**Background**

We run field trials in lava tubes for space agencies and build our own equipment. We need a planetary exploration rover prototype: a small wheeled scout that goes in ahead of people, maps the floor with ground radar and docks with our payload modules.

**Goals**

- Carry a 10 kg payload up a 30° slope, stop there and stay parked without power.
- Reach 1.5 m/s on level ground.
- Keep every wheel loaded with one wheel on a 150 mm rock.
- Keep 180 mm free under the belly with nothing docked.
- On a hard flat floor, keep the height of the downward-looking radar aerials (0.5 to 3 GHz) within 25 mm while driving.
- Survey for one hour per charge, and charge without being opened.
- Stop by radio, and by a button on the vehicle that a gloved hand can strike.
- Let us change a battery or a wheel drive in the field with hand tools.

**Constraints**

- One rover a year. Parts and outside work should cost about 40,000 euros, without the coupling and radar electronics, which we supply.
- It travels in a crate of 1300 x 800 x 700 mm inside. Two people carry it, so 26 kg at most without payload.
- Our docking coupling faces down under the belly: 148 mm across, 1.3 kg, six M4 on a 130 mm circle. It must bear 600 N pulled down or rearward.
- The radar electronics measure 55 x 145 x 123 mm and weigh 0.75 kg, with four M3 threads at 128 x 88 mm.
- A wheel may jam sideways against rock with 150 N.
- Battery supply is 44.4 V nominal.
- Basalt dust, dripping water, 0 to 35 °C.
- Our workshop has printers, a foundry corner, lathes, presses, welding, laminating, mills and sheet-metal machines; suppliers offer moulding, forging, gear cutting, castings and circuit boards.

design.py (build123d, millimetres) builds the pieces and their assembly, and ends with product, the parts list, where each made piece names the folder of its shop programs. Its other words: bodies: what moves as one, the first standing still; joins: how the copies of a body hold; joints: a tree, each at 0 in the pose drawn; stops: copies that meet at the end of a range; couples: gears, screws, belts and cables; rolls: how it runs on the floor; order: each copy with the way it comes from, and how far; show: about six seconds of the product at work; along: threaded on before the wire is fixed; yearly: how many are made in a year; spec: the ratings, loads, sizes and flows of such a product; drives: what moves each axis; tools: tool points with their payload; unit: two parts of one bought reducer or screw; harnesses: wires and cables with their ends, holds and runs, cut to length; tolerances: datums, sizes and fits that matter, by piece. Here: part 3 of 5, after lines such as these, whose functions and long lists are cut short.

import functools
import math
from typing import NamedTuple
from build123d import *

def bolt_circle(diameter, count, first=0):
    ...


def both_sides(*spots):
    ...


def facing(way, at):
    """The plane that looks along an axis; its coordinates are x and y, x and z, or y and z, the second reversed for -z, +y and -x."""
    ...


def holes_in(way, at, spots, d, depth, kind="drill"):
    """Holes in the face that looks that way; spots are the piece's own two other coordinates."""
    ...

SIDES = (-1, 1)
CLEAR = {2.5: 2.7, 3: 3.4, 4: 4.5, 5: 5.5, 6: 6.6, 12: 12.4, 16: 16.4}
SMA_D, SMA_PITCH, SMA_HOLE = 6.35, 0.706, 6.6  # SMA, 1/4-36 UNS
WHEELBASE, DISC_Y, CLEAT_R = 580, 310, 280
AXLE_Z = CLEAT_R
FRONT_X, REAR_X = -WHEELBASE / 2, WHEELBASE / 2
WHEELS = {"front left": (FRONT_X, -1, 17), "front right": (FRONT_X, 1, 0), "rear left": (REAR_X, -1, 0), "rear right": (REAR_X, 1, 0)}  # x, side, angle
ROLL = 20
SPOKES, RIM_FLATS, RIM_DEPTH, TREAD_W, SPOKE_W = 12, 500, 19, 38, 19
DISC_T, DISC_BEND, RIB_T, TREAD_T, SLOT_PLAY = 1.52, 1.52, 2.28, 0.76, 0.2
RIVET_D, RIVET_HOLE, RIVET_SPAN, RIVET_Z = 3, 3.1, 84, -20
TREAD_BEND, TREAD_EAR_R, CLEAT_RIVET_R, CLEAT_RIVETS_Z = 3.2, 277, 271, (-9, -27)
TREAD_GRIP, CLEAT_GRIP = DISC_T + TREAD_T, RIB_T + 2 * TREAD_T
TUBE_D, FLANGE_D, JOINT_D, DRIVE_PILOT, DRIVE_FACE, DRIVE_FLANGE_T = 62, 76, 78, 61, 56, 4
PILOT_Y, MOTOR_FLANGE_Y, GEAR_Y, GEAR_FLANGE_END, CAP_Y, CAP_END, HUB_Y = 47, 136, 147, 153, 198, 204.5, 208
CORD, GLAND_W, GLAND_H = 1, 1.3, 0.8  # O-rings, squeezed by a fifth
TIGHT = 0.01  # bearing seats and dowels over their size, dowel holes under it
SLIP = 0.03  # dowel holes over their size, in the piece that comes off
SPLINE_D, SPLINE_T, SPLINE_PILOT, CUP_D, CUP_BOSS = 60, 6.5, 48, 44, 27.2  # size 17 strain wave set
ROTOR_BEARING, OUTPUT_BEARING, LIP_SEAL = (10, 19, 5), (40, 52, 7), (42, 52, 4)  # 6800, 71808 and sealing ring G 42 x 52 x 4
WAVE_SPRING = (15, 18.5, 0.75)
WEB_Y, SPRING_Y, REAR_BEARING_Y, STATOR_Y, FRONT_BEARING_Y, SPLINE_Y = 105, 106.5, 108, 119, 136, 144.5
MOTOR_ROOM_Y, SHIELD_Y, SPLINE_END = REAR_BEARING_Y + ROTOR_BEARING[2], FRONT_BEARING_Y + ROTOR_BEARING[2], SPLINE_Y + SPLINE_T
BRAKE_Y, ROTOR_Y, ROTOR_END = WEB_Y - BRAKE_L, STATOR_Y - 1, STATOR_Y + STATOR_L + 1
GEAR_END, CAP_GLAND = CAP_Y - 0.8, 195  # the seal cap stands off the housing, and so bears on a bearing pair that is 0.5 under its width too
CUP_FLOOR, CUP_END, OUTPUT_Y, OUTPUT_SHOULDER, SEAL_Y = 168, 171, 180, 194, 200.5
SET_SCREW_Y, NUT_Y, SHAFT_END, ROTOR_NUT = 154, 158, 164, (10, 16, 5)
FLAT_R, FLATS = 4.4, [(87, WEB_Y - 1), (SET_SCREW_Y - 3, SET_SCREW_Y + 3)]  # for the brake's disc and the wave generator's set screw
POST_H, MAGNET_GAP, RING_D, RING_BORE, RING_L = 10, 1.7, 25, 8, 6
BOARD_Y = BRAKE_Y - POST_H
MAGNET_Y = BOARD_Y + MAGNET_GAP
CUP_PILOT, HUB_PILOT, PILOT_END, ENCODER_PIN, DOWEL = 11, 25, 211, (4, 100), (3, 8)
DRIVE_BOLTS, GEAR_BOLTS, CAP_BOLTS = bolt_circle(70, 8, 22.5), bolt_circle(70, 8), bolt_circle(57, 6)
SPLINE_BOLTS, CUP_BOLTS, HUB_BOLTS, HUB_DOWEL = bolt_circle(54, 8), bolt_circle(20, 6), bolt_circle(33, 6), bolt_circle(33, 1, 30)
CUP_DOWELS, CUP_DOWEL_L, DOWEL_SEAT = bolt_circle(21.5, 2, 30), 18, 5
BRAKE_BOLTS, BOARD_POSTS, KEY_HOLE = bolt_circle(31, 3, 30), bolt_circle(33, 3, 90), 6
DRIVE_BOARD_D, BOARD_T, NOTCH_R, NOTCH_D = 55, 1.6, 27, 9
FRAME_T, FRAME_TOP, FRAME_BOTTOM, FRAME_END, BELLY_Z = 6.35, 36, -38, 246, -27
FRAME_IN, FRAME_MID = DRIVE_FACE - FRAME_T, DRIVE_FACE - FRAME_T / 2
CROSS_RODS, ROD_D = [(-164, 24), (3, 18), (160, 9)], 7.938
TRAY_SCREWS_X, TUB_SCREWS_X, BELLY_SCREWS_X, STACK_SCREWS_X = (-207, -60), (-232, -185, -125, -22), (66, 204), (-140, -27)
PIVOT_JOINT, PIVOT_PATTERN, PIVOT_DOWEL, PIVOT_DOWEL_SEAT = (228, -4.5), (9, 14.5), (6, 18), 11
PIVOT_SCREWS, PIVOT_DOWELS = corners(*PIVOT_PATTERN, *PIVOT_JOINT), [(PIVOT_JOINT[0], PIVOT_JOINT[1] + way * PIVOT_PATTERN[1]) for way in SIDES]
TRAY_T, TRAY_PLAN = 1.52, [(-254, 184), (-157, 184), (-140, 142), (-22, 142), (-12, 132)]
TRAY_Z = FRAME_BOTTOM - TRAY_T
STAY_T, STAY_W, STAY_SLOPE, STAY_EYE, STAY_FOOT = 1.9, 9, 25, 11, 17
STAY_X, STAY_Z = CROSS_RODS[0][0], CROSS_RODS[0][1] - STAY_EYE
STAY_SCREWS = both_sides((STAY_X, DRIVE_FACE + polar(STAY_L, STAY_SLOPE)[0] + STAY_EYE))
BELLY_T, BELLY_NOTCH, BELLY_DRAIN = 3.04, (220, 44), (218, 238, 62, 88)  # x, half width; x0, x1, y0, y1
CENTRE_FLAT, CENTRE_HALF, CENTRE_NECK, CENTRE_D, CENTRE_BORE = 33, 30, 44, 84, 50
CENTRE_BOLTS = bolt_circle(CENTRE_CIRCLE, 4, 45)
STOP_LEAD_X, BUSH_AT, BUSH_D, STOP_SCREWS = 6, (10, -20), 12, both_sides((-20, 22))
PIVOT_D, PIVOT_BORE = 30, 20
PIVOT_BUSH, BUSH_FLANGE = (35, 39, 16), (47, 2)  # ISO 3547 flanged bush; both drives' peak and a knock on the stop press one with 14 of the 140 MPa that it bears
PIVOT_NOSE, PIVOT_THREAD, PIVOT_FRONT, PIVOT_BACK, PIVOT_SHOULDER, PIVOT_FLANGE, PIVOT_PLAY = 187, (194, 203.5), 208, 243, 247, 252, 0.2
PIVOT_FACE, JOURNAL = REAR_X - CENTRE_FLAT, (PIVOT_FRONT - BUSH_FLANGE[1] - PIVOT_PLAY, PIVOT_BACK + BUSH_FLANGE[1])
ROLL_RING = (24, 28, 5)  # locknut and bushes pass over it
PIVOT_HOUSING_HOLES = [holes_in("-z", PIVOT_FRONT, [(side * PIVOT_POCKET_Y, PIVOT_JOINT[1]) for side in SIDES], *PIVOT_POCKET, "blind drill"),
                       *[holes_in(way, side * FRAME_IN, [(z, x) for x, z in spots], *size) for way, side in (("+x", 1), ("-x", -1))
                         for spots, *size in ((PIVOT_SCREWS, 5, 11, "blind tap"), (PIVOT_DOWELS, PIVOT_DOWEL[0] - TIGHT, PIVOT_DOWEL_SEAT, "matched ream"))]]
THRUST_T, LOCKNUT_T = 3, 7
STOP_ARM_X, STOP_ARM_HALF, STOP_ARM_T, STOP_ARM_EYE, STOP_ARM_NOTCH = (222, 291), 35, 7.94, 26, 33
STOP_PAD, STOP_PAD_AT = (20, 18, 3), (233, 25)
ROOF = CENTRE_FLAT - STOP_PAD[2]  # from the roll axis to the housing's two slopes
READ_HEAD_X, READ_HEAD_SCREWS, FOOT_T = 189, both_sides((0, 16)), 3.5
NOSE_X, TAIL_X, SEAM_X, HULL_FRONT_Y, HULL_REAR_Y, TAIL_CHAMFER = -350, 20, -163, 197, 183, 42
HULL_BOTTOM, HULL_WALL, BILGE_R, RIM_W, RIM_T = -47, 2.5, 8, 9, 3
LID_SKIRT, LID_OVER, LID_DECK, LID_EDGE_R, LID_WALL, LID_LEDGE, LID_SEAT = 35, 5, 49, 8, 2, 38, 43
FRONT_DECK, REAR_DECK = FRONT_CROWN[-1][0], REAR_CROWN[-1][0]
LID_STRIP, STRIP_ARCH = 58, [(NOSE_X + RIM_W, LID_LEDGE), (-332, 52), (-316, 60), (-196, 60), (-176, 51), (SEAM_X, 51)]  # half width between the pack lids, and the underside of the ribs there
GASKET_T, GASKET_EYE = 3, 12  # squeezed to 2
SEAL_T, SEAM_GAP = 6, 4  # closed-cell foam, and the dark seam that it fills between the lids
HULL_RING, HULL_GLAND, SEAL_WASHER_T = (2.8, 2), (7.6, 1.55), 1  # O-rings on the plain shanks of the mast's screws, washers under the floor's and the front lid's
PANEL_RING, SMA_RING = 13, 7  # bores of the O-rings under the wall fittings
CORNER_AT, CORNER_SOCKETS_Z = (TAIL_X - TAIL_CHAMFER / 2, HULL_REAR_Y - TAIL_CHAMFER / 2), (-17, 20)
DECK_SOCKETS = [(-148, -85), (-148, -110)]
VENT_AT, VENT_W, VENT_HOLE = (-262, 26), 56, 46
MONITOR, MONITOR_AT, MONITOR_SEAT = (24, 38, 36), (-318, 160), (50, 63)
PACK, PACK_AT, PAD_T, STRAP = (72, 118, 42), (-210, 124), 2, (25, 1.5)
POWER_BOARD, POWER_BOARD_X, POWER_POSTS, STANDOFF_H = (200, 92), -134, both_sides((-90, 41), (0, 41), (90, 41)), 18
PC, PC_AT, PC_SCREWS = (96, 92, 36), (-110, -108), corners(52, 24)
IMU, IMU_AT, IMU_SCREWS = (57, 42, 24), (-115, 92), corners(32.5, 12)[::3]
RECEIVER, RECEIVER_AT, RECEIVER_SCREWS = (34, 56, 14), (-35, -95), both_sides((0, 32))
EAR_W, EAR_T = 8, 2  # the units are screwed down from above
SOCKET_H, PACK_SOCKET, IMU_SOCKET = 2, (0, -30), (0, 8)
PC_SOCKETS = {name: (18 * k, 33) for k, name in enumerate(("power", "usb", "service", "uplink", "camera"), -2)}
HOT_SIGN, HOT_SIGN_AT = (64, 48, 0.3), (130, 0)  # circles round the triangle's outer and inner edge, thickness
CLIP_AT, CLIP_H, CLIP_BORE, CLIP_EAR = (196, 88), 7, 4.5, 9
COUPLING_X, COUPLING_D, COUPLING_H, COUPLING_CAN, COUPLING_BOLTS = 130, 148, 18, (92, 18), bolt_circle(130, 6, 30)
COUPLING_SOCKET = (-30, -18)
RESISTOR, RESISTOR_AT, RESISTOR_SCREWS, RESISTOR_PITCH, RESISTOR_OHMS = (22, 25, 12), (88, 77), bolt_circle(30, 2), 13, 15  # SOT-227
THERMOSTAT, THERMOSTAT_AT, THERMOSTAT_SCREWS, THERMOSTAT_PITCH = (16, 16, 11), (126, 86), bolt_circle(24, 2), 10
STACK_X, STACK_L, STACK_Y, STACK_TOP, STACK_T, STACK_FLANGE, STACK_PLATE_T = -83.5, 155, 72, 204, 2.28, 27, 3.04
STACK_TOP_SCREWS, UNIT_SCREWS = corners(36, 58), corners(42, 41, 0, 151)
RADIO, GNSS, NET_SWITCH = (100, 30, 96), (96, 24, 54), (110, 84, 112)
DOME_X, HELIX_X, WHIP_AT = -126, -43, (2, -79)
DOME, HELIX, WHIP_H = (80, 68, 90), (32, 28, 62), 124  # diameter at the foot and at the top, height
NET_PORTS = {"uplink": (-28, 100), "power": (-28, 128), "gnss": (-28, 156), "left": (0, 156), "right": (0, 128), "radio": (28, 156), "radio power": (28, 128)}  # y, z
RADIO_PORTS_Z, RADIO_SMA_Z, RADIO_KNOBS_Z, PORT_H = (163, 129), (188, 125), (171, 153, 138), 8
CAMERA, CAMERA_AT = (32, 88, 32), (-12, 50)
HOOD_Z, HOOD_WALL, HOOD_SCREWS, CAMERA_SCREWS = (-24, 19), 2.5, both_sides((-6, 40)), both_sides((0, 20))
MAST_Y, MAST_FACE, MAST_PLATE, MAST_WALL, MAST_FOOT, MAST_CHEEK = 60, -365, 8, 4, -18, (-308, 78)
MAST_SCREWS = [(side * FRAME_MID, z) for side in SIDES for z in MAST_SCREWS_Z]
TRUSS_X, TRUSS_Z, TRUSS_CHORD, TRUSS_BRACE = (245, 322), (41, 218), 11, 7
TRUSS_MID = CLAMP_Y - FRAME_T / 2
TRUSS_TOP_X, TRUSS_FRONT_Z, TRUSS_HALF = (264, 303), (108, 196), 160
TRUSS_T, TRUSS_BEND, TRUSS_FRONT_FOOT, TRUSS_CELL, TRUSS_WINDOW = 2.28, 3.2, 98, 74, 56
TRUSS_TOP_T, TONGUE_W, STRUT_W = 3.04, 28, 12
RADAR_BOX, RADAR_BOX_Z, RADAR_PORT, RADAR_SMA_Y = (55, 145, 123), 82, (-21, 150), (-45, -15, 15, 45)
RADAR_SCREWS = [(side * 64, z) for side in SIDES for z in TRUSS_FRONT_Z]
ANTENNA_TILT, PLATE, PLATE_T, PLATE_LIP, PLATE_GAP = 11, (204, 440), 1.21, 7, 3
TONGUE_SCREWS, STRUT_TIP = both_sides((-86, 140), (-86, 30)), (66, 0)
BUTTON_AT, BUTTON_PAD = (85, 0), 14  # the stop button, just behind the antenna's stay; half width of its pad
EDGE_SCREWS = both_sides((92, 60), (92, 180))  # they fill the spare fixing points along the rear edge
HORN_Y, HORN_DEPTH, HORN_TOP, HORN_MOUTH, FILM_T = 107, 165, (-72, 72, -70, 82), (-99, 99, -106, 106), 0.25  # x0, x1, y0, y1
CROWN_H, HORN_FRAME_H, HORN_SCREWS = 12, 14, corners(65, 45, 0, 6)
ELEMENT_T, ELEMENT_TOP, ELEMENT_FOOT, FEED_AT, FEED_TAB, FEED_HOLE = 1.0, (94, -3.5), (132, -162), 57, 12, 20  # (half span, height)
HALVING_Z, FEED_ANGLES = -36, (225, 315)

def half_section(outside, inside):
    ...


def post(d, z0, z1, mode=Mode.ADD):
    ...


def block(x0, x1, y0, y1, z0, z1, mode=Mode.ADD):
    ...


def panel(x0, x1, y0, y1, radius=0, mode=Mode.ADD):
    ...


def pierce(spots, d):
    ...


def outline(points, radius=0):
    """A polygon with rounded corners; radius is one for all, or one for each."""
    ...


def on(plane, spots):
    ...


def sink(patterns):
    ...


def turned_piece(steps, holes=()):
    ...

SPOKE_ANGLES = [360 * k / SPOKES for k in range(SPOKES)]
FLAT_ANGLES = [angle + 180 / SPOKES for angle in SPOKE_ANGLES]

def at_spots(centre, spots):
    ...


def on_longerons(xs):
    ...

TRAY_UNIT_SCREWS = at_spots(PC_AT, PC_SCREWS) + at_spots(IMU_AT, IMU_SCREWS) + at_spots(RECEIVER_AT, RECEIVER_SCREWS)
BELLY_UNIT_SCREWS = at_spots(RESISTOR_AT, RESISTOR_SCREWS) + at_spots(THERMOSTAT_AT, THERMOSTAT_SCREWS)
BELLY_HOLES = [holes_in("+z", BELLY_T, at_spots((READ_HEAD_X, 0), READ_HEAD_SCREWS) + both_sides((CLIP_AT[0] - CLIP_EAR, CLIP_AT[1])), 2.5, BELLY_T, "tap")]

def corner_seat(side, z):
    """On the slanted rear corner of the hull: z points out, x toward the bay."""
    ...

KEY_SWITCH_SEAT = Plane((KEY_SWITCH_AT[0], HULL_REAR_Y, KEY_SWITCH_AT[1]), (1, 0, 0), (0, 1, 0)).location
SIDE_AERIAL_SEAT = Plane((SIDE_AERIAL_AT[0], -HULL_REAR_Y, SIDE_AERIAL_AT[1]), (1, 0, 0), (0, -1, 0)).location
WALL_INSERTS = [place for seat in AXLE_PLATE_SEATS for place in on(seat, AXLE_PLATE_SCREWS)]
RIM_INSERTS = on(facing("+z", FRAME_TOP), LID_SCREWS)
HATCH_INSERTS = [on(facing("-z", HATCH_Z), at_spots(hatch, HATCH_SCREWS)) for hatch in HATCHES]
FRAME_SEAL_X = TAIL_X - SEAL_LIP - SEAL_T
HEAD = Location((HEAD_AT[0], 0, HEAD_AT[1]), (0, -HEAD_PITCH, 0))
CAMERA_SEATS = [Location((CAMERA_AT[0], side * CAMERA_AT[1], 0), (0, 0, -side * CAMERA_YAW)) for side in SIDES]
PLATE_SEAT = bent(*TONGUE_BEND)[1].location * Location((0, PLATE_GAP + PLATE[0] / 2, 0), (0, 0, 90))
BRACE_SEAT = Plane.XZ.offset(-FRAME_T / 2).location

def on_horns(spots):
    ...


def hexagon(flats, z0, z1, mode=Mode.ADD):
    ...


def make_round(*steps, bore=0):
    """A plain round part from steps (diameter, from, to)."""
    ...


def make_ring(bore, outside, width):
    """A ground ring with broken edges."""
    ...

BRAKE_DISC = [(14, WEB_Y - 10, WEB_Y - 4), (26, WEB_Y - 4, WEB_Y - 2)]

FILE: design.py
def make_brake_disc():
    with BuildPart() as disc:
        add(make_round(*BRAKE_DISC, bore=ROTOR_BEARING[0] + 0.03))
        block(FLAT_R + 0.02, FLAT_R + 1, -3, 3, BRAKE_DISC[0][1], BRAKE_DISC[1][2])
    return disc.part


def make_wave_spring():
    """Three waves, at their fitted height."""
    bore, outside, thick = WAVE_SPRING
    rise = REAR_BEARING_Y - SPRING_Y - thick
    with BuildPart() as spring:
        for first in range(0, 360, 120):
            for k, share in enumerate((0, 0, 0.3, 0.7, 1, 1, 0.7, 0.3, 0)):
                with BuildSketch(Plane.XZ.rotated((0, 0, first + 15 * k))):
                    with Locations((bore / 2, share * rise)):
                        Rectangle((outside - bore) / 2, thick, align=Align.MIN)
            loft(ruled=True)
    return spring.part


def make_circular_spline():
    return turned_piece(([(SPLINE_PILOT - 0.02, -1.8, 0), (SPLINE_D - 0.02, 0, SPLINE_T)], [(CUP_D + 0.4, -1.8, SPLINE_T)]), [holes_in("+z", SPLINE_T, SPLINE_BOLTS, CLEAR[3], SPLINE_T)])


def make_flexspline():
    """Its boss comes with two pilot holes for the dowels; they are drawn as reamed with clamp and output shaft."""
    with BuildPart() as cup:
        post(CUP_D, SPLINE_Y, CUP_FLOOR + 0.6)
        post(CUP_BOSS, CUP_FLOOR, CUP_END)
        post(CUP_D - 1, SPLINE_Y, CUP_FLOOR, Mode.SUBTRACT)
        post(CUP_PILOT, CUP_FLOOR, CUP_END, Mode.SUBTRACT)
        sink([holes_in("+z", CUP_END, CUP_BOLTS, CLEAR[4], CUP_END - CUP_FLOOR), holes_in("+z", CUP_END, CUP_DOWELS, DOWEL[0] + SLIP, CUP_END - CUP_FLOOR)])
    return cup.part


def make_wave_generator():
    with BuildPart() as generator:
        revolve(half_section([(CUP_D - 1.3, SPLINE_Y, SPLINE_END), (18, SPLINE_END, NUT_Y)], [(ROTOR_BEARING[0] + TIGHT, SPLINE_Y, NUT_Y)]), Axis.Z)
        sink([holes_in("+x", 9, [(0, SET_SCREW_Y)], 3, 5)])
    return generator.part


def make_board_post():
    with BuildPart() as standoff:
        hexagon(5, 0, POST_H)
        post(3, -6, 0)
        post(3, POST_H - 6, POST_H, Mode.SUBTRACT)
    return standoff.part


def make_pivot_bush():
    """z = 0 is the back of its flange."""
    bore, outside, length = PIVOT_BUSH
    flange, thick = BUSH_FLANGE
    return turned_piece(([(outside + 0.04, thick - length, 0), (flange, 0, thick)], [(bore, thick - length, thick)]))


def make_locknut():
    with BuildPart() as nut:
        add(make_ring(PIVOT_D, 44, LOCKNUT_T))
        with PolarLocations(22, 4, 45):
            Box(4, 5, 4 * LOCKNUT_T, mode=Mode.SUBTRACT)
    return nut.part


def make_read_head():
    with BuildPart() as head:
        block(-5.5, 5.5, -20, 20, 0, FOOT_T)
        block(-5.5, 4, -10, 10, 0, -BELLY_Z - ROLL_RING[1] / 2 - 0.7)
        sink([holes_in("+z", FOOT_T, READ_HEAD_SCREWS, CLEAR[2.5], FOOT_T)])
    return head.part

def make_coupling():
    """The active half: flange, can, guide petals and contact plate. z = 0 is the face that bolts to the belly."""
    with BuildPart() as coupling:
        post(COUPLING_D, -COUPLING_H, 0)
        chamfer(coupling.edges().sort_by(Axis.Z)[0], 2)
        post(COUPLING_CAN[0], 0, COUPLING_CAN[1])
        sockets([COUPLING_SOCKET], COUPLING_CAN[1])
        post(116, -COUPLING_H, -8, Mode.SUBTRACT)
        post(96, -COUPLING_H, -8)
        with PolarLocations(30, 12), Locations((0, 0, -COUPLING_H)):
            Cylinder(1.5, 4)
        for angle in range(0, 360, 90):
            petal = outline([(-24, -COUPLING_H), (-9, -COUPLING_H - 11), (9, -COUPLING_H - 11), (24, -COUPLING_H)])
            extrude(Plane.XZ.rotated((0, 0, angle)).offset(60) * petal, 7)
        sink([holes_in("+z", 0, COUPLING_BOLTS, 4, 10)])
    return coupling.part


def make_lock_ring():
    with BuildPart() as ring:
        post(115.8, -COUPLING_H - 2, -8.05)
        with PolarLocations(53, 4, 45), Locations((0, 0, -COUPLING_H - 4)):
            Box(7, 18, 5)
        Hole(48.1)
    return ring.part


def make_cable_clip():
    with BuildPart() as clip:
        with BuildSketch(Plane.XZ):
            panel(-4.5, CLIP_EAR + 4, 0, FOOT_T)
            panel(-4.5, 4.5, 0, CLIP_H + 4.5, 2)
            pierce([(0, CLIP_H)], CLIP_BORE)
        extrude(amount=4, both=True)
        sink([holes_in("+z", FOOT_T, [(CLIP_EAR, 0)], CLEAR[2.5], FOOT_T)])
    return clip.part


def make_hot_sign():
    """The black of its print: three lines of heat over a surface, in a triangle. The yellow between is drawn as the cover's own."""
    outside, inside, thick = HOT_SIGN
    with BuildPart() as sign:
        with BuildSketch():
            add(outline(bolt_circle(outside, 3, 90), 3))
            add(outline(bolt_circle(inside, 3, 90), 1), mode=Mode.SUBTRACT)
            for x in (-8, 0, 8):
                panel(x - 1.5, x + 1.5, -13, 4)
        extrude(amount=thick)
    return sign.part


def sockets(spots, top):
    for x, y in spots:
        block(x - 8.5, x + 8.5, y - 6, y + 6, top, top + SOCKET_H)


def make_case(size, screws=(), radius=3, ports=()):
    """A boxed unit standing on z = 0, with an ear for each screw and its sockets on top."""
    with BuildPart() as case:
        Box(*size, align=(Align.CENTER, Align.CENTER, Align.MIN))
        fillet(case.edges().filter_by(Axis.Z), radius)
        sockets(ports, size[2])
        if screws:
            with BuildSketch():
                for x, y in screws:
                    SlotCenterPoint((x / 2, y) if abs(x) > size[0] / 2 else (x, y / 2), (x, y), EAR_W)
                pierce(screws, CLEAR[3])
            extrude(amount=EAR_T)
    return case.part


def make_resistor():
    with BuildPart() as resistor:
        add(make_case(RESISTOR, RESISTOR_SCREWS, radius=1))
        with GridLocations(RESISTOR_PITCH, 0, 2, 1):
            post(4, RESISTOR[2], RESISTOR[2] + 3)
    return resistor.part


def make_computer():
    with BuildPart() as computer:
        add(make_case(PC, PC_SCREWS, ports=PC_SOCKETS.values()))
        with Locations((0, -14, PC[2])), GridLocations(8, 0, 10, 1):
            Box(4, PC[1] - 26, 16, mode=Mode.SUBTRACT)
    return computer.part


def make_strap():
    half, wide, thick = PACK[0] / 2, *STRAP
    with BuildPart() as strap:
        with BuildSketch(Plane.XZ):
            panel(-half - thick, half + thick, -thick, TRAY_T + PAD_T + PACK[2] + thick, thick)
            panel(-half, half, 0, TRAY_T + PAD_T + PACK[2], mode=Mode.SUBTRACT)
        extrude(amount=wide / 2, both=True)
    return strap.part


def face_gland(bore):
    """The groove for an O-ring under a fitting's flange."""
    with BuildSketch() as groove:
        Circle(bore / 2 + GLAND_W)
        Circle(bore / 2, mode=Mode.SUBTRACT)
    extrude(groove.sketch, GLAND_H, mode=Mode.SUBTRACT)


def make_panel_socket():
    """M12 circular socket, IEC 61076-2, held by a nut behind the wall."""
    with BuildPart() as socket:
        post(12, -12, 0)
        post(22, 0, 2)
        post(16, 2, PORT_H)
        post(12, 2, PORT_H, Mode.SUBTRACT)
        post(8, 2, PORT_H)  # contact insert
        face_gland(PANEL_RING)
    return socket.part


ELBOW_H, ELBOW_L = 16, 46


def make_elbow_plug():
    with BuildPart() as plug:
        post(12, -5, 0)
        post(8.3, -5, 0, Mode.SUBTRACT)
        post(17, 0, 8)
        post(14, 8, ELBOW_H + 6)
        with Locations(Plane.YZ.shift_origin((0, 0, ELBOW_H))):
            post(15, -8, 30)
            post(17, 18, 28)
            post(10, 30, ELBOW_L)
    return plug.part


def make_socket_cap():
    return make_bushed([(12, -5, 0), (18, 0, 8), (7, 8, 11)], (8.3, -5, 0))


def make_key_switch():
    with BuildPart() as switch:
        add(make_bushed([(12, -20, 0), (24, 0, 10)], (8, 2, 10)))
        post(11, 2, 4, Mode.SUBTRACT)  # groove for the handle's collar
        face_gland(PANEL_RING)
    return switch.part


def make_key_handle():
    with BuildPart() as handle:
        post(7.9, 2.05, 18)
        post(10.9, 2.05, 3.95)
        with BuildSketch(Plane.XY.offset(12)):
            panel(-5, 5, -5, 16, 2)
            panel(-18, 18, 12, 21, 4)
        extrude(amount=7)
    return handle.part


def make_bushed(steps, bore):
    """A round part with a blind bore (diameter, from, to)."""
    with BuildPart() as body:
        add(make_round(*steps))
        post(*bore, Mode.SUBTRACT)
    return body.part


def make_stop_mushroom():
    with BuildPart() as mushroom:
        revolve(Plane.XZ * outline([(0, -2), (4.95, -2), (4.95, 10), (9, 10), (15, 17), (15, 21), (0, 21)], [0, 0, 0, 0, 1, 2]), Axis.Z)
    return mushroom.part


def make_radome(foot, top, high):
    """An aerial on an M12 stud, which ends in its SMA jack."""
    with BuildPart() as radome:
        Cone(foot / 2, top / 2, high, align=(Align.CENTER, Align.CENTER, Align.MIN))
        fillet(radome.edges().sort_by(Axis.Z)[-1], top / 9)
        post(12, -11, 0)
    return radome.part


def make_whip():
    with BuildPart() as whip:
        revolve(Plane.XZ * outline([(0, -9), (SMA_D / 2, -9), (SMA_D / 2, 0), (5.5, 0), (5.5, 26), (5, 28), (4, WHIP_H), (0, WHIP_H)], [0, 0, 0, 0, 0, 0, 2]), Axis.Z)
    return whip.part


def make_side_aerial():
    with BuildPart() as aerial:
        post(SMA_D, -9, 0)
        post(11, 0, 24)
        face_gland(SMA_RING)
        with Locations(Plane((0, -6, 17), (1, 0, 0), (0, 1, 0))):
            Cone(5, 3, 132, align=(Align.CENTER, Align.CENTER, Align.MIN))
    return aerial.part


def make_monitor():
    with BuildPart() as monitor:
        add(make_case(MONITOR, radius=4))
        chamfer(monitor.faces().sort_by(Axis.Z)[-1].edges(), 2)
        block(-7, 7, -13, 13, 35.5, 36, Mode.SUBTRACT)
        post(12, -21, 0)
        face_gland(PANEL_RING)
    return monitor.part


def make_vent():
    with BuildPart() as vent:
        add(make_case((VENT_W, VENT_W, 5), radius=4))
        Box(VENT_HOLE - 0.4, VENT_HOLE - 0.4, 2 * LID_WALL)
        with Locations((0, 0, 5)), GridLocations(6, 0, 8, 1):
            Box(3, VENT_HOLE, 7, mode=Mode.SUBTRACT)
    return vent.part


def make_radio():
    """Finned mesh radio. It lies on the stack's side: z points out, y is the height."""
    length, deep, high = RADIO
    middle = UNIT_SCREWS[0][1] + 41
    with BuildPart() as radio:
        with Locations((0, middle)):
            add(make_case((length, high, deep), radius=4))
        with Locations((0, middle, deep)), GridLocations(0, 8, 1, 11):
            Box(length - 8, 4.5, 12, mode=Mode.SUBTRACT)
        with Locations(*on(Plane.YZ, [(z, 12) for z in RADIO_PORTS_Z])):
            post(14, length / 2, length / 2 + PORT_H)
        with Locations(*on(Plane.YZ, [(z, 12) for z in RADIO_SMA_Z])):
            post(SMA_D, -length / 2 - PORT_H, -length / 2)
        with Locations(*on(Plane.YZ, [(z, 12) for z in RADIO_KNOBS_Z])):
            post(9, -length / 2 - 13, -length / 2)
        with Locations(*on(Plane.YZ, [(sum(RADIO_PORTS_Z) / 2, 12)])):  # a capped spare socket
            post(10, length / 2, length / 2 + 14)
        sink([holes_in("-z", 0, UNIT_SCREWS, 3, 8)])
    return radio.part


GNSS_Z = 103
GNSS_PORT, GNSS_SMA = Plane((-28, GNSS_Z + GNSS[2], GNSS[1] / 2), z_dir=(0, 1, 0)).location, Plane.YZ.offset(GNSS[0] / 2).location * Pos(GNSS_Z + 36, GNSS[1] / 2)


def make_gnss():
    length, deep, high = GNSS
    with BuildPart() as receiver:
        with Locations((0, GNSS_Z + high / 2)):
            add(make_case((length, high, deep)))
        for port, d in ((GNSS_PORT, 10), (GNSS_SMA, SMA_D)):
            with Locations(port):
                post(d, 0, PORT_H)
        sink([holes_in("-z", 0, UNIT_SCREWS[::2], 3, 8)])
    return receiver.part


NET_FLANGE_T = 2
NET_Z = REAR_DECK + STACK_T


def make_network_switch():
    with BuildPart() as switch:
        add(make_case(NET_SWITCH))
        add(make_case((NET_SWITCH[0] + 18, 2 * FRAME_MID + 14, NET_FLANGE_T)))
        with Locations(*on(Plane.YZ, [(y, z - NET_Z) for y, z in NET_PORTS.values()])):
            post(10, -NET_SWITCH[0] / 2 - PORT_H, 0)
        sink([holes_in("+z", NET_FLANGE_T, on_longerons([x - STACK_X for x in STACK_SCREWS_X]), CLEAR[3], NET_FLANGE_T)])
    return switch.part


def make_camera():
    """Looks along -x."""
    deep, wide, high = CAMERA
    with BuildPart() as camera:
        Box(*CAMERA)
        fillet(camera.edges().filter_by(Axis.X), 3)
        sink([holes_in("-x", -deep / 2, [(-24, 0), (0, 0)], 13, 1.5), holes_in("-x", -deep / 2, [(22, 0), (33, 0)], 7, 1), holes_in("+z", high / 2, CAMERA_SCREWS, 3, 7)])
        with Locations(Plane.YZ):
            post(10, 0, deep / 2 + PORT_H)
    return camera.part


RADAR_FACE = TRUSS_X[0] - TRUSS_T
RADAR_SMA_X = RADAR_FACE - 38


def make_radar_box():
    deep, wide, high = RADAR_BOX
    with BuildPart() as box:
        with Locations((RADAR_FACE - deep / 2, 0, RADAR_BOX_Z)):
            add(make_case(RADAR_BOX, radius=2))
            with Locations((0, 0, high / 2)), GridLocations(deep / 3, wide, 3, 2):  # three stacked trays with pocketed sides
                Box(deep / 3 - 5, 4, high - 14, mode=Mode.SUBTRACT)
        with Locations(*[(RADAR_SMA_X, y) for y in RADAR_SMA_Y]):
            post(SMA_D, RADAR_BOX_Z + high, RADAR_BOX_Z + high + PORT_H)
        with Locations(*on(Plane.YZ, [RADAR_PORT])):
            post(10, RADAR_FACE, RADAR_FACE + PORT_H)
        sink([holes_in("+x", RADAR_FACE, RADAR_SCREWS, 3, 8)])
    return box.part


# ---- Places, joins and order of assembly ----
# Cap screws are class 12.9. Every screw in metal gets medium threadlocker. The packs are charged in place; each lifts out once its own lid is off (three screws into inserts), and the cameras stay on.

PLACES, JOINS, BODIES = {}, [], {"chassis": []}
CHASSIS = Location((0, 0, AXLE_Z))
FLIP = Rotation(180, 0, 0)
UP, DOWN, FORE, AFT = Vector(0, 0, 1), Vector(0, 0, -1), Vector(-1, 0, 0), Vector(1, 0, 0)


def place_of(copy):
    piece, _, number = copy.rpartition("-")
    return PLACES[piece][int(number) - 1]


def way_of(place, way=UP):
    return (Location((0, 0, 0), place.orientation) * Pos(way)).position


class Bench:
    """A sub-assembly: notes where each copy stands, the body that carries it, and its step."""

    def __init__(self, name, frame=CHASSIS, body="chassis"):
        self.name, self.frame, self.body, self.steps, self.before = name, frame, body, [], []

    def stand(self, piece, *places, body=None):
        known = PLACES.setdefault(piece, [])
        names = [f"{piece}-{len(known) + k + 1}" for k in range(len(places) or 1)]
        known += [self.frame * place for place in places or [Location()]]
        BODIES.setdefault(body or self.body, []).extend(names)
        return names

    def step(self, names, way=None, travel=40, **words):
        if way is not None:
            words.update({"from": [round(v, 6) for v in way_of(self.frame, Vector(way))], "travel": travel})
        self.steps.append({"put": names, **words})

    def put(self, piece, *places, way=None, travel=40, join=None, body=None, **words):
        names = self.stand(piece, *places, body=body)
        self.step(names, way, travel, **words)
        JOINS.extend([name, *join] for name in names if join)
        return names[0] if len(names) == 1 else names

    def drive_in(self, piece, places, travel=20, join=None, body=None):
        """Fasteners and fittings, each along its own axis."""
        ways = {}
        for place in places:
            ways.setdefault(tuple(round(v, 6) + 0.0 for v in way_of(place)), []).append(place)
        for way, alike in ways.items():
            self.put(piece, *alike, way=way, travel=travel, join=join, body=body)

    def screw(self, size, way, at, spots, body=None):
        seat = holes_in(way, at, spots, 0, 0)
        self.drive_in(size, on(seat.plane, seat.spots), int(size.rpartition("x")[2]) + 2, body=body)

    def bearing(self, name, place, way, travel, inner, outer):
        names = self.stand(name + " inner ring", place, body=inner) + self.stand(name + " outer ring", place, body=outer)
        self.step(names, way, travel)
        return names

    def fit(self, group, way=None, travel=100, **words):
        self.before += [*group.before, {"group": group.name, "steps": group.steps}]
        self.step(["@" + group.name], way, travel, **words)


def along(z):
    return Pos(0, 0, z)


def drive_frame(name, turned=False):
    x, side, angle = WHEELS[name]
    return CHASSIS * Plane((x, 0, 0), (1, 0, 0), (0, side, 0)).location * Rotation(0, 0, -side * angle * turned)


def carrier(name):
    return "chassis" if name.startswith("front") else "rear axle"


def build_drive(name):
    case, rotor_body, wheel_body = carrier(name), name + " rotor", name + " wheel"
    rotor = Bench(rotor_body, drive_frame(name), rotor_body)
    shaft = rotor.put("Rotor shaft")
    rotor.put("Motor rotor", along(ROTOR_Y), way=UP, travel=50, join=(shaft, "glue"))
    for y, way in ((REAR_BEARING_Y, DOWN), (FRONT_BEARING_Y, UP)):
        JOINS.append([rotor.bearing("Rotor bearing", along(y), way, 35, rotor_body, case)[0], shaft, "press"])
    rotor.put("Bearing shield", way=UP, body=case)
    rotor.put("Generator spacer", along(SHIELD_Y), way=UP)
    rotor.put("Wave generator", way=UP)
    rotor.put("Rotor nut", along(NUT_Y), way=UP)
    rotor.drive_in("Set screw", on(Plane.YZ.offset(FLAT_R + 4), [(0, SET_SCREW_Y)]))

    spindle = Bench(name + " spindle", drive_frame(name, True), wheel_body)
    output = spindle.put("Output shaft")
    spindle.put("Hub dowel", Pos(*HUB_DOWEL[0], HUB_Y - DOWEL_SEAT), way=UP, join=(output, "press"))
    spindle.put("Cup dowel", *on(Plane.XY.offset(OUTPUT_Y + DOWEL_SEAT - CUP_DOWEL_L), CUP_DOWELS), way=DOWN, join=(output, "press"))
    for y in (OUTPUT_Y + OUTPUT_BEARING[2], OUTPUT_Y):
        JOINS.append([spindle.bearing("Output bearing", along(y), DOWN, 30, wheel_body, case)[0], output, "press"])
    clamp = spindle.put("Bearing clamp", way=DOWN)
    spindle.put("Flexspline", way=DOWN)
    spindle.screw("Cap screw M4x20", "-z", CUP_FLOOR, CUP_BOLTS)
    pin = spindle.put("Encoder pin", along(MAGNET_Y + 2), way=DOWN, travel=50, join=(clamp, "glue"))
    spindle.put("Wheel magnet", along(MAGNET_Y), way=DOWN, join=(pin, "glue"))

    gear = Bench(name + " gear end", drive_frame(name), case)
    gear.put("Gear housing")
    gear.fit(spindle, UP, 120)
    lid = Bench(name + " seal cap", drive_frame(name), case)
    cap = lid.put("Seal cap")
    lid.put("Seal cap O-ring", along(CAP_GLAND + GLAND_W / 2), way=DOWN)
    lid.put("Lip seal", along(SEAL_Y), way=UP, join=(cap, "press"))
    gear.fit(lid, UP, 40)
    gear.screw("Cap screw M2.5x12", "+z", CAP_END, CAP_BOLTS)
    gear.put("Circular spline", along(SPLINE_Y), way=DOWN, travel=80)
    gear.fit(rotor, DOWN)
    gear.screw("Cap screw M3x16", "-z", SHIELD_Y, SPLINE_BOLTS)

    drive = Bench(name + " drive", drive_frame(name), case)
    housing = drive.put("Motor housing")
    drive.put("Motor stator", along(STATOR_Y), way=UP, join=(housing, "glue"))
    drive.put("Wave spring", along(SPRING_Y), way=UP, travel=50)  # 80 N, against the 47 N with which the gear pushes back when it brakes at its peak
    drive.put("Housing O-ring", along(GEAR_Y - GLAND_H / 2), way=UP)
    drive.fit(gear, UP, 70)
    drive.screw("Cap screw M3x12", "+z", GEAR_FLANGE_END, GEAR_BOLTS)
    brake = Bench(name + " brake", drive_frame(name), case)
    brake.step(brake.stand("Brake") + brake.stand("Brake disc", body=rotor_body))
    brake.drive_in("Board post", [Pos(x, y, BRAKE_Y) * FLIP for x, y in BOARD_POSTS])
    drive.fit(brake, DOWN, 70)
    drive.drive_in("Cap screw M3x20", [Pos(x, y, BRAKE_Y) * FLIP for x, y in BRAKE_BOLTS], 70)
    drive.put("Rotor magnet ring", along(MAGNET_Y), way=DOWN, travel=50, join=(shaft, "glue"), body=rotor_body)
    drive.put("Drive board", along(BOARD_Y) * FLIP, way=DOWN, travel=50)
    drive.screw("Button screw M3x6", "-z", BOARD_Y - BOARD_T, BOARD_POSTS)
    return drive


def mount_drive(bench, name, screw):
    x, side, _ = WHEELS[name]
    bench.fit(build_drive(name), (0, side, 0), 40)
    bench.drive_in(screw, [Plane((x + u, side * (DRIVE_FACE + DRIVE_FLANGE_T), v), z_dir=(0, side, 0)).location for u, v in DRIVE_BOLTS], 170)  # on a long key, through the outer flanges


def build_wheel(name):
    wheel = Bench(name + " wheel", drive_frame(name, True) * along(DISC_Y), name + " wheel")
    disc = wheel.put("Wheel disc")
    ring = wheel.put("Hub ring", way=UP)
    even, odd = [wheel.put("Wheel rib", *[Rotation(0, 0, angle) * Plane.XZ.offset(-RIB_T / 2).location for angle in SPOKE_ANGLES[first::2]], way=UP, travel=100) for first in (0, 1)]
    ribs = [rib for pair in zip(even, odd) for rib in pair]
    # TIG, with the disc clamped flat on a piloted plate: every other tab, the root to the ring, one rosette over all crests, and from inside both faces of each gusset to disc and rim, which closes the corners.
    # The welds leave a yield of 90 MPa. Between its hard ears a cleat's root sees 46 at rated torque and 69 at the peak; jammed sideways with 150 N, its neck sees 72.
    for k, rib in enumerate(ribs):
        JOINS.extend([rib, other, "weld"] for other in (disc, ring, ribs[k - 1]))
    flats = [Rotation(0, 0, angle) * Plane.YZ.offset(RIM_FLATS / 2).location for angle in FLAT_ANGLES]
    for flat in flats:
        wheel.drive_in("Tread plate", [flat], 30)
        wheel.drive_in("Rivet", [flat * Pos(side * RIVET_SPAN / 2, RIVET_Z, TREAD_T) for side in SIDES])
    for angle in SPOKE_ANGLES:
        wheel.drive_in("Cleat rivet", [Rotation(0, 0, angle) * upright(-CLEAT_GRIP / 2) * Pos(CLEAT_RIVET_R, z) for z in CLEAT_RIVETS_Z])
    return wheel


ROLL_AXIS = Plane.YZ.location


def upright(y):
    """For a plate that is drawn in side view and reaches from y toward the left."""
    return Plane.XZ.offset(-y).location


def build_pivot():
    pivot = Bench("pivot", CHASSIS * ROLL_AXIS)
    housing = pivot.put("Pivot housing")
    pads = [ROLL_AXIS.inverse() * Rotation(-side * ROLL, 0, 0) * Pos(STOP_PAD_AT[0], side * STOP_PAD_AT[1], ROOF) for side in SIDES]
    pivot.drive_in("Stop pad", pads, join=(housing, "glue"))
    pivot.drive_in("Pivot bush", [along(PIVOT_FRONT) * FLIP, along(PIVOT_BACK)], join=(housing, "press"))
    pivot.drive_in("Pivot dowel", [place * along(-PIVOT_DOWEL_SEAT) for holes in PIVOT_HOUSING_HOLES if holes.kind == "matched ream" for place in on(holes.plane, holes.spots)], join=(housing, "press"))
    pivot.put("Roll O-ring", along(PIVOT_BACK + BUSH_FLANGE[1] / 2), way=UP)
    return pivot


BUTTON_SEAT = Pos(*BUTTON_AT, TRUSS_TOP_T)  # on the antenna


def build_rear_axle():
    axle = Bench("rear axle", body="rear axle")
    axle.put("Axle centre", Pos(REAR_X, 0, 0) * upright(0))
    axle.put("Pivot O-ring", ROLL_AXIS * along(PIVOT_FACE + GLAND_H / 2), way=FORE)
    axle.put("Pivot shaft", ROLL_AXIS, way=FORE)
    axle.screw("Cap screw M4x12", "-x", PIVOT_FLANGE, CENTRE_BOLTS)
    axle.put("Pivot spacer", ROLL_AXIS, way=FORE, travel=70)
    axle.put("Stop arm", along(CENTRE_FLAT), way=UP)
    axle.screw("Cap screw M6x16", "+z", CENTRE_FLAT + STOP_ARM_T, at_spots((REAR_X, 0), STOP_SCREWS))
    axle.drive_in("Axle O-ring", [Plane((REAR_X, side * (DRIVE_FACE - GLAND_H / 2), 0), z_dir=(0, side, 0)).location for side in SIDES])
    for name in ("rear left", "rear right"):
        mount_drive(axle, name, "Cap screw M3x10")
    return axle


def build_tray():
    tray = Bench("tray", CHASSIS * along(TRAY_Z))
    sheet = tray.put("Tray")
    posts = at_spots((POWER_BOARD_X, 0), POWER_POSTS)
    tray.put("Clinch standoff", *on(Plane.XY, posts), way=DOWN, join=(sheet, "press"))
    tray.drive_in("Clinch nut", [Pos(x, y) * FLIP for x, y in TRAY_UNIT_SCREWS + STAY_SCREWS], join=(sheet, "press"))
    tray.put("Power board", Pos(POWER_BOARD_X, 0, STANDOFF_H), way=UP)
    tray.screw("Button screw M3x6", "+z", STANDOFF_H + BOARD_T, posts)
    for unit, spot in (("Computer", PC_AT), ("Inertial unit", IMU_AT), ("Stop receiver", RECEIVER_AT)):
        tray.put(unit, Pos(*spot, TRAY_T), way=UP)
    tray.screw("Button screw M3x6", "+z", TRAY_T + EAR_T, TRAY_UNIT_SCREWS)
    tray.put("Battery pad", *on(Plane.XY.offset(TRAY_T), both_sides(PACK_AT)), way=UP, join=(sheet, "glue"))
    tray.put("Battery pack", *[Location((x, y, TRAY_T + PAD_T), (0, 0, 180 * (y < 0))) for x, y in both_sides(PACK_AT)], way=UP)
    tray.put("Battery strap", *on(Plane.XY, both_sides(PACK_AT)), join=(sheet, "tie"), in_place="tied")
    JOINS.extend([f"Battery strap-{k}", f"Battery pack-{k}", "tie"] for k in (1, 2))
    return tray


def build_belly():
    belly = Bench("belly", CHASSIS * along(BELLY_Z - BELLY_T))
    belly.drive_in("Clinch nut", [Pos(x, y) * FLIP for x, y in BELLY_UNIT_SCREWS], join=(belly.put("Belly plate"), "press"))
    for unit, spot in (("Braking resistor", RESISTOR_AT), ("Thermostat", THERMOSTAT_AT)):  # both on heat paste
        belly.put(unit, Pos(*spot, BELLY_T), way=UP)
    belly.screw("Button screw M3x8", "+z", BELLY_T + EAR_T, BELLY_UNIT_SCREWS)
    belly.step(belly.stand("Coupling", Pos(COUPLING_X, 0)) + belly.stand("Coupling lock ring", Pos(COUPLING_X, 0), body="docking lock"), DOWN)
    belly.screw("Cap screw M4x12", "+z", BELLY_T, at_spots((COUPLING_X, 0), COUPLING_BOLTS))
    belly.put("Roll read head", Pos(READ_HEAD_X, 0, BELLY_T), way=UP)
    belly.put("Cable clip", *[Location((x, y, BELLY_T), (0, 0, 180)) for x, y in both_sides(CLIP_AT)], way=UP)
    belly.screw("Cap screw M2.5x6", "+z", BELLY_T + FOOT_T, BELLY_HOLES[0].spots)
    return belly


def nut_behind(seat, wall):
    return seat * along(-wall) * FLIP


def under_flange(*seats):
    return [seat * along(GLAND_H / 2) for seat in seats]


def build_tub():
    tub = Bench("tub")
    front = tub.put("Front tub")
    rear = tub.put("Rear tub", way=AFT, join=(front, "glue"))
    tub.drive_in("Insert", WALL_INSERTS + RIM_INSERTS[:-4] + HATCH_INSERTS[0], join=(front, "press"))
    tub.drive_in("Insert", RIM_INSERTS[-4:] + HATCH_INSERTS[1], join=(rear, "press"))
    tub.put("Frame seal", *on(Plane.YZ.offset(FRAME_SEAL_X), [(side * FRAME_MID, 0) for side in SIDES]), way=UP, travel=90, join=(rear, "glue"))
    sockets = [corner_seat(side, z) for z in CORNER_SOCKETS_Z for side in SIDES]
    tub.drive_in("Panel O-ring", under_flange(*sockets, KEY_SWITCH_SEAT))
    for socket, seat in zip(("Drive socket", "Drive socket", "Ethernet socket", "Charge socket"), sockets):
        tub.drive_in(socket, [seat])
    tub.step(tub.stand("Key switch", KEY_SWITCH_SEAT) + tub.stand("Key handle", KEY_SWITCH_SEAT, body="key switch"), (0, 1, 0))
    tub.drive_in("Panel nut", [nut_behind(seat, HULL_WALL) for seat in [*sockets, KEY_SWITCH_SEAT]], 25)
    tub.drive_in("Aerial O-ring", under_flange(SIDE_AERIAL_SEAT))
    tub.drive_in("Side aerial", [SIDE_AERIAL_SEAT])
    tub.drive_in("SMA nut", [nut_behind(SIDE_AERIAL_SEAT, HULL_WALL)])
    return tub


def build_lids():
    rear, front, right = Bench("rear lid"), Bench("front lid"), Bench("right pack lid")
    rear.put("Seam seal", Plane.YZ.offset(SEAM_X - SEAL_T).location, way=FORE, join=(rear.put("Rear lid"), "glue"))
    sockets = on(Plane.XY.offset(REAR_DECK), DECK_SOCKETS)
    rear.drive_in("Panel O-ring", under_flange(*sockets))
    for socket, seat in zip(("Stack socket", "Ethernet socket"), sockets):
        rear.drive_in(socket, [seat])
    rear.drive_in("Panel nut", [nut_behind(seat, LID_WALL) for seat in sockets])
    lid = front.put("Front lid")
    front.put("Vent", Pos(*VENT_AT, FRONT_DECK), way=UP, join=(lid, "glue"))
    for side in SIDES:
        front.put("Strip seal", upright(side * (LID_STRIP + SEAL_T / 2) + SEAL_T / 2), way=(0, side, 0), join=(lid, "glue"))
    right.put("Right pack lid")
    right.drive_in("Panel O-ring", under_flange(Pos(*MONITOR_AT, MONITOR_SEAT[1])))
    right.put("Battery monitor", Pos(*MONITOR_AT, MONITOR_SEAT[1]), way=UP)
    right.drive_in("Panel nut", [Pos(*MONITOR_AT, MONITOR_SEAT[0]) * FLIP])
    return rear, front, right


STACK_SIDES = [Plane((STACK_X, side * STACK_Y, 0), (-side, 0, 0), (0, side, 0)).location for side in SIDES]
STACK_ROOF = STACK_TOP + STACK_PLATE_T


def build_stack_side(seat, unit, screws):
    bench = Bench(unit.lower() + " side", CHASSIS * seat)
    channel = bench.put("Stack side")
    bench.drive_in("Clinch nut", on(facing("-y", STACK_TOP - STACK_T), [(x, y - STACK_Y) for x, y in STACK_TOP_SCREWS if y > 0]), join=(channel, "press"))
    bench.put(unit, way=UP)
    bench.screw("Button screw M3x6", "-z", -STACK_T, screws)
    return bench


def build_aerials():
    bench = Bench("aerials")
    bench.put("Stack top", along(STACK_TOP))
    for aerial, spot, nut in (("Dome aerial", (DOME_X, 0), "Panel nut"), ("Helix aerial", (HELIX_X, 0), "Panel nut"), ("Whip aerial", WHIP_AT, "SMA nut")):
        bench.put(aerial, Pos(*spot, STACK_ROOF), way=UP)
        bench.drive_in(nut, [Pos(*spot, STACK_TOP) * FLIP])
    return bench


def build_head():
    head = Bench("camera head", CHASSIS * HEAD)
    hood = head.put("Camera hood")
    head.drive_in("Insert", on(facing("-z", HOOD_Z[0]), HOOD_SCREWS), join=(hood, "press"))
    for seat in CAMERA_SEATS:
        head.put("Depth camera", seat, way=way_of(seat, FORE), travel=50)
        head.drive_in("Button screw M3x8", [seat * Pos(x, y, HOOD_Z[1]) for x, y in CAMERA_SCREWS])
    head.put("Camera mast", HEAD.inverse(), way=DOWN)
    head.screw("Cap screw M3x10", "-z", HOOD_Z[0] - MAST_WALL, HOOD_SCREWS)
    head.frame = CHASSIS
    head.drive_in("Hull O-ring", on(Plane.YZ.offset(NOSE_X - HULL_GLAND[1] / 2), MAST_SCREWS))
    return head


ANTENNA = CHASSIS * along(TRUSS_Z[1]) * PLATE_SEAT


def build_horn(side):
    turn = 90 - 90 * side
    horn = Bench(("left", "right")[side > 0] + " horn", ANTENNA * Location((0, side * HORN_Y, -PLATE_T), (0, 0, turn)), "rear axle")
    crown = horn.put("Horn crown")
    horn.drive_in("Insert", on(Plane.XY.offset(-FILM_T), HORN_SCREWS), join=(crown, "press"))
    elements = [horn.put(piece, Rotation(0, 0, angle - turn) * upright(ELEMENT_T / 2), way=DOWN, travel=180, join=(crown, "glue")) for piece, angle in zip(("Upper element", "Lower element"), FEED_ANGLES)]
    frame = horn.put("Horn frame", way=DOWN)
    JOINS.extend([frame, element, "glue"] for element in elements)
    seals = horn.put("Feed seal", *[Rotation(0, 0, angle - turn) * Pos(FEED_AT, 0, -FILM_T - GASKET_T) for angle in FEED_ANGLES], way=UP)
    cover = horn.put("Horn cover", way=UP, travel=180)
    JOINS.extend([cover, other, "glue"] for other in (frame, crown, *seals))
    horn.put("Horn floor", along(-HORN_DEPTH - FILM_T), way=DOWN, join=(frame, "glue"))
    return horn


def build_antenna():
    antenna = Bench("antenna", ANTENNA, "rear axle")
    plate = antenna.put("Antenna plate")
    antenna.drive_in("Clinch nut", [Pos(x, y, -PLATE_T) * FLIP for x, y in TONGUE_SCREWS + EDGE_SCREWS], join=(plate, "press"))
    antenna.put("Truss top", PLATE_SEAT.inverse(), way=UP)
    antenna.screw("Button screw M3x6", "+z", TRUSS_TOP_T, TONGUE_SCREWS)
    antenna.put("Antenna stay", ANTENNA.inverse() * CHASSIS * BRACE_SEAT, way=DOWN)
    antenna.screw("Button screw M3x10", "+z", TRUSS_TOP_T, [STRUT_TIP])
    antenna.step(antenna.stand("Stop button", BUTTON_SEAT) + antenna.stand("Stop mushroom", BUTTON_SEAT, body="stop button"), UP)
    antenna.put("Stop nut", nut_behind(BUTTON_SEAT, TRUSS_TOP_T + PLATE_T), way=DOWN)
    for side in SIDES:
        antenna.fit(build_horn(side), DOWN, 200)
    antenna.screw("Button screw M3x8", "+z", 0, on_horns(HORN_SCREWS))
    antenna.screw("Button screw M3x6", "+z", 0, EDGE_SCREWS)
    return antenna


def build_truss():
    truss = Bench("truss", body="rear axle")
    truss.put("Truss front", Plane.YZ.offset(RADAR_FACE).location)
    truss.put("Radar box", way=FORE)
    truss.screw("Button screw M3x8", "+x", TRUSS_X[0], RADAR_SCREWS)
    truss.put("Truss side", *[upright(side * TRUSS_MID + FRAME_T / 2) for side in SIDES], way=AFT)
    truss.screw("Button screw M3x8", "-x", RADAR_FACE, [(side * TRUSS_MID, z) for side in SIDES for z in TRUSS_FRONT_Z])
    return truss


def screw_longeron(rover, way, side):
    rover.screw("Cap screw M5x16", way, side * DRIVE_FACE, PIVOT_SCREWS)
    rover.screw("Cap screw M4x16", way, side * DRIVE_FACE, CROSS_RODS[1:])
    rover.put("Tray stay", Pos(STAY_X, side * DRIVE_FACE, STAY_Z) * Rotation(0, 0, 90 * side) * Rotation(0, STAY_SLOPE, 0), way=(0, side, 0))
    rover.screw("Cap screw M4x16", way, side * (DRIVE_FACE + STAY_T), CROSS_RODS[:1])
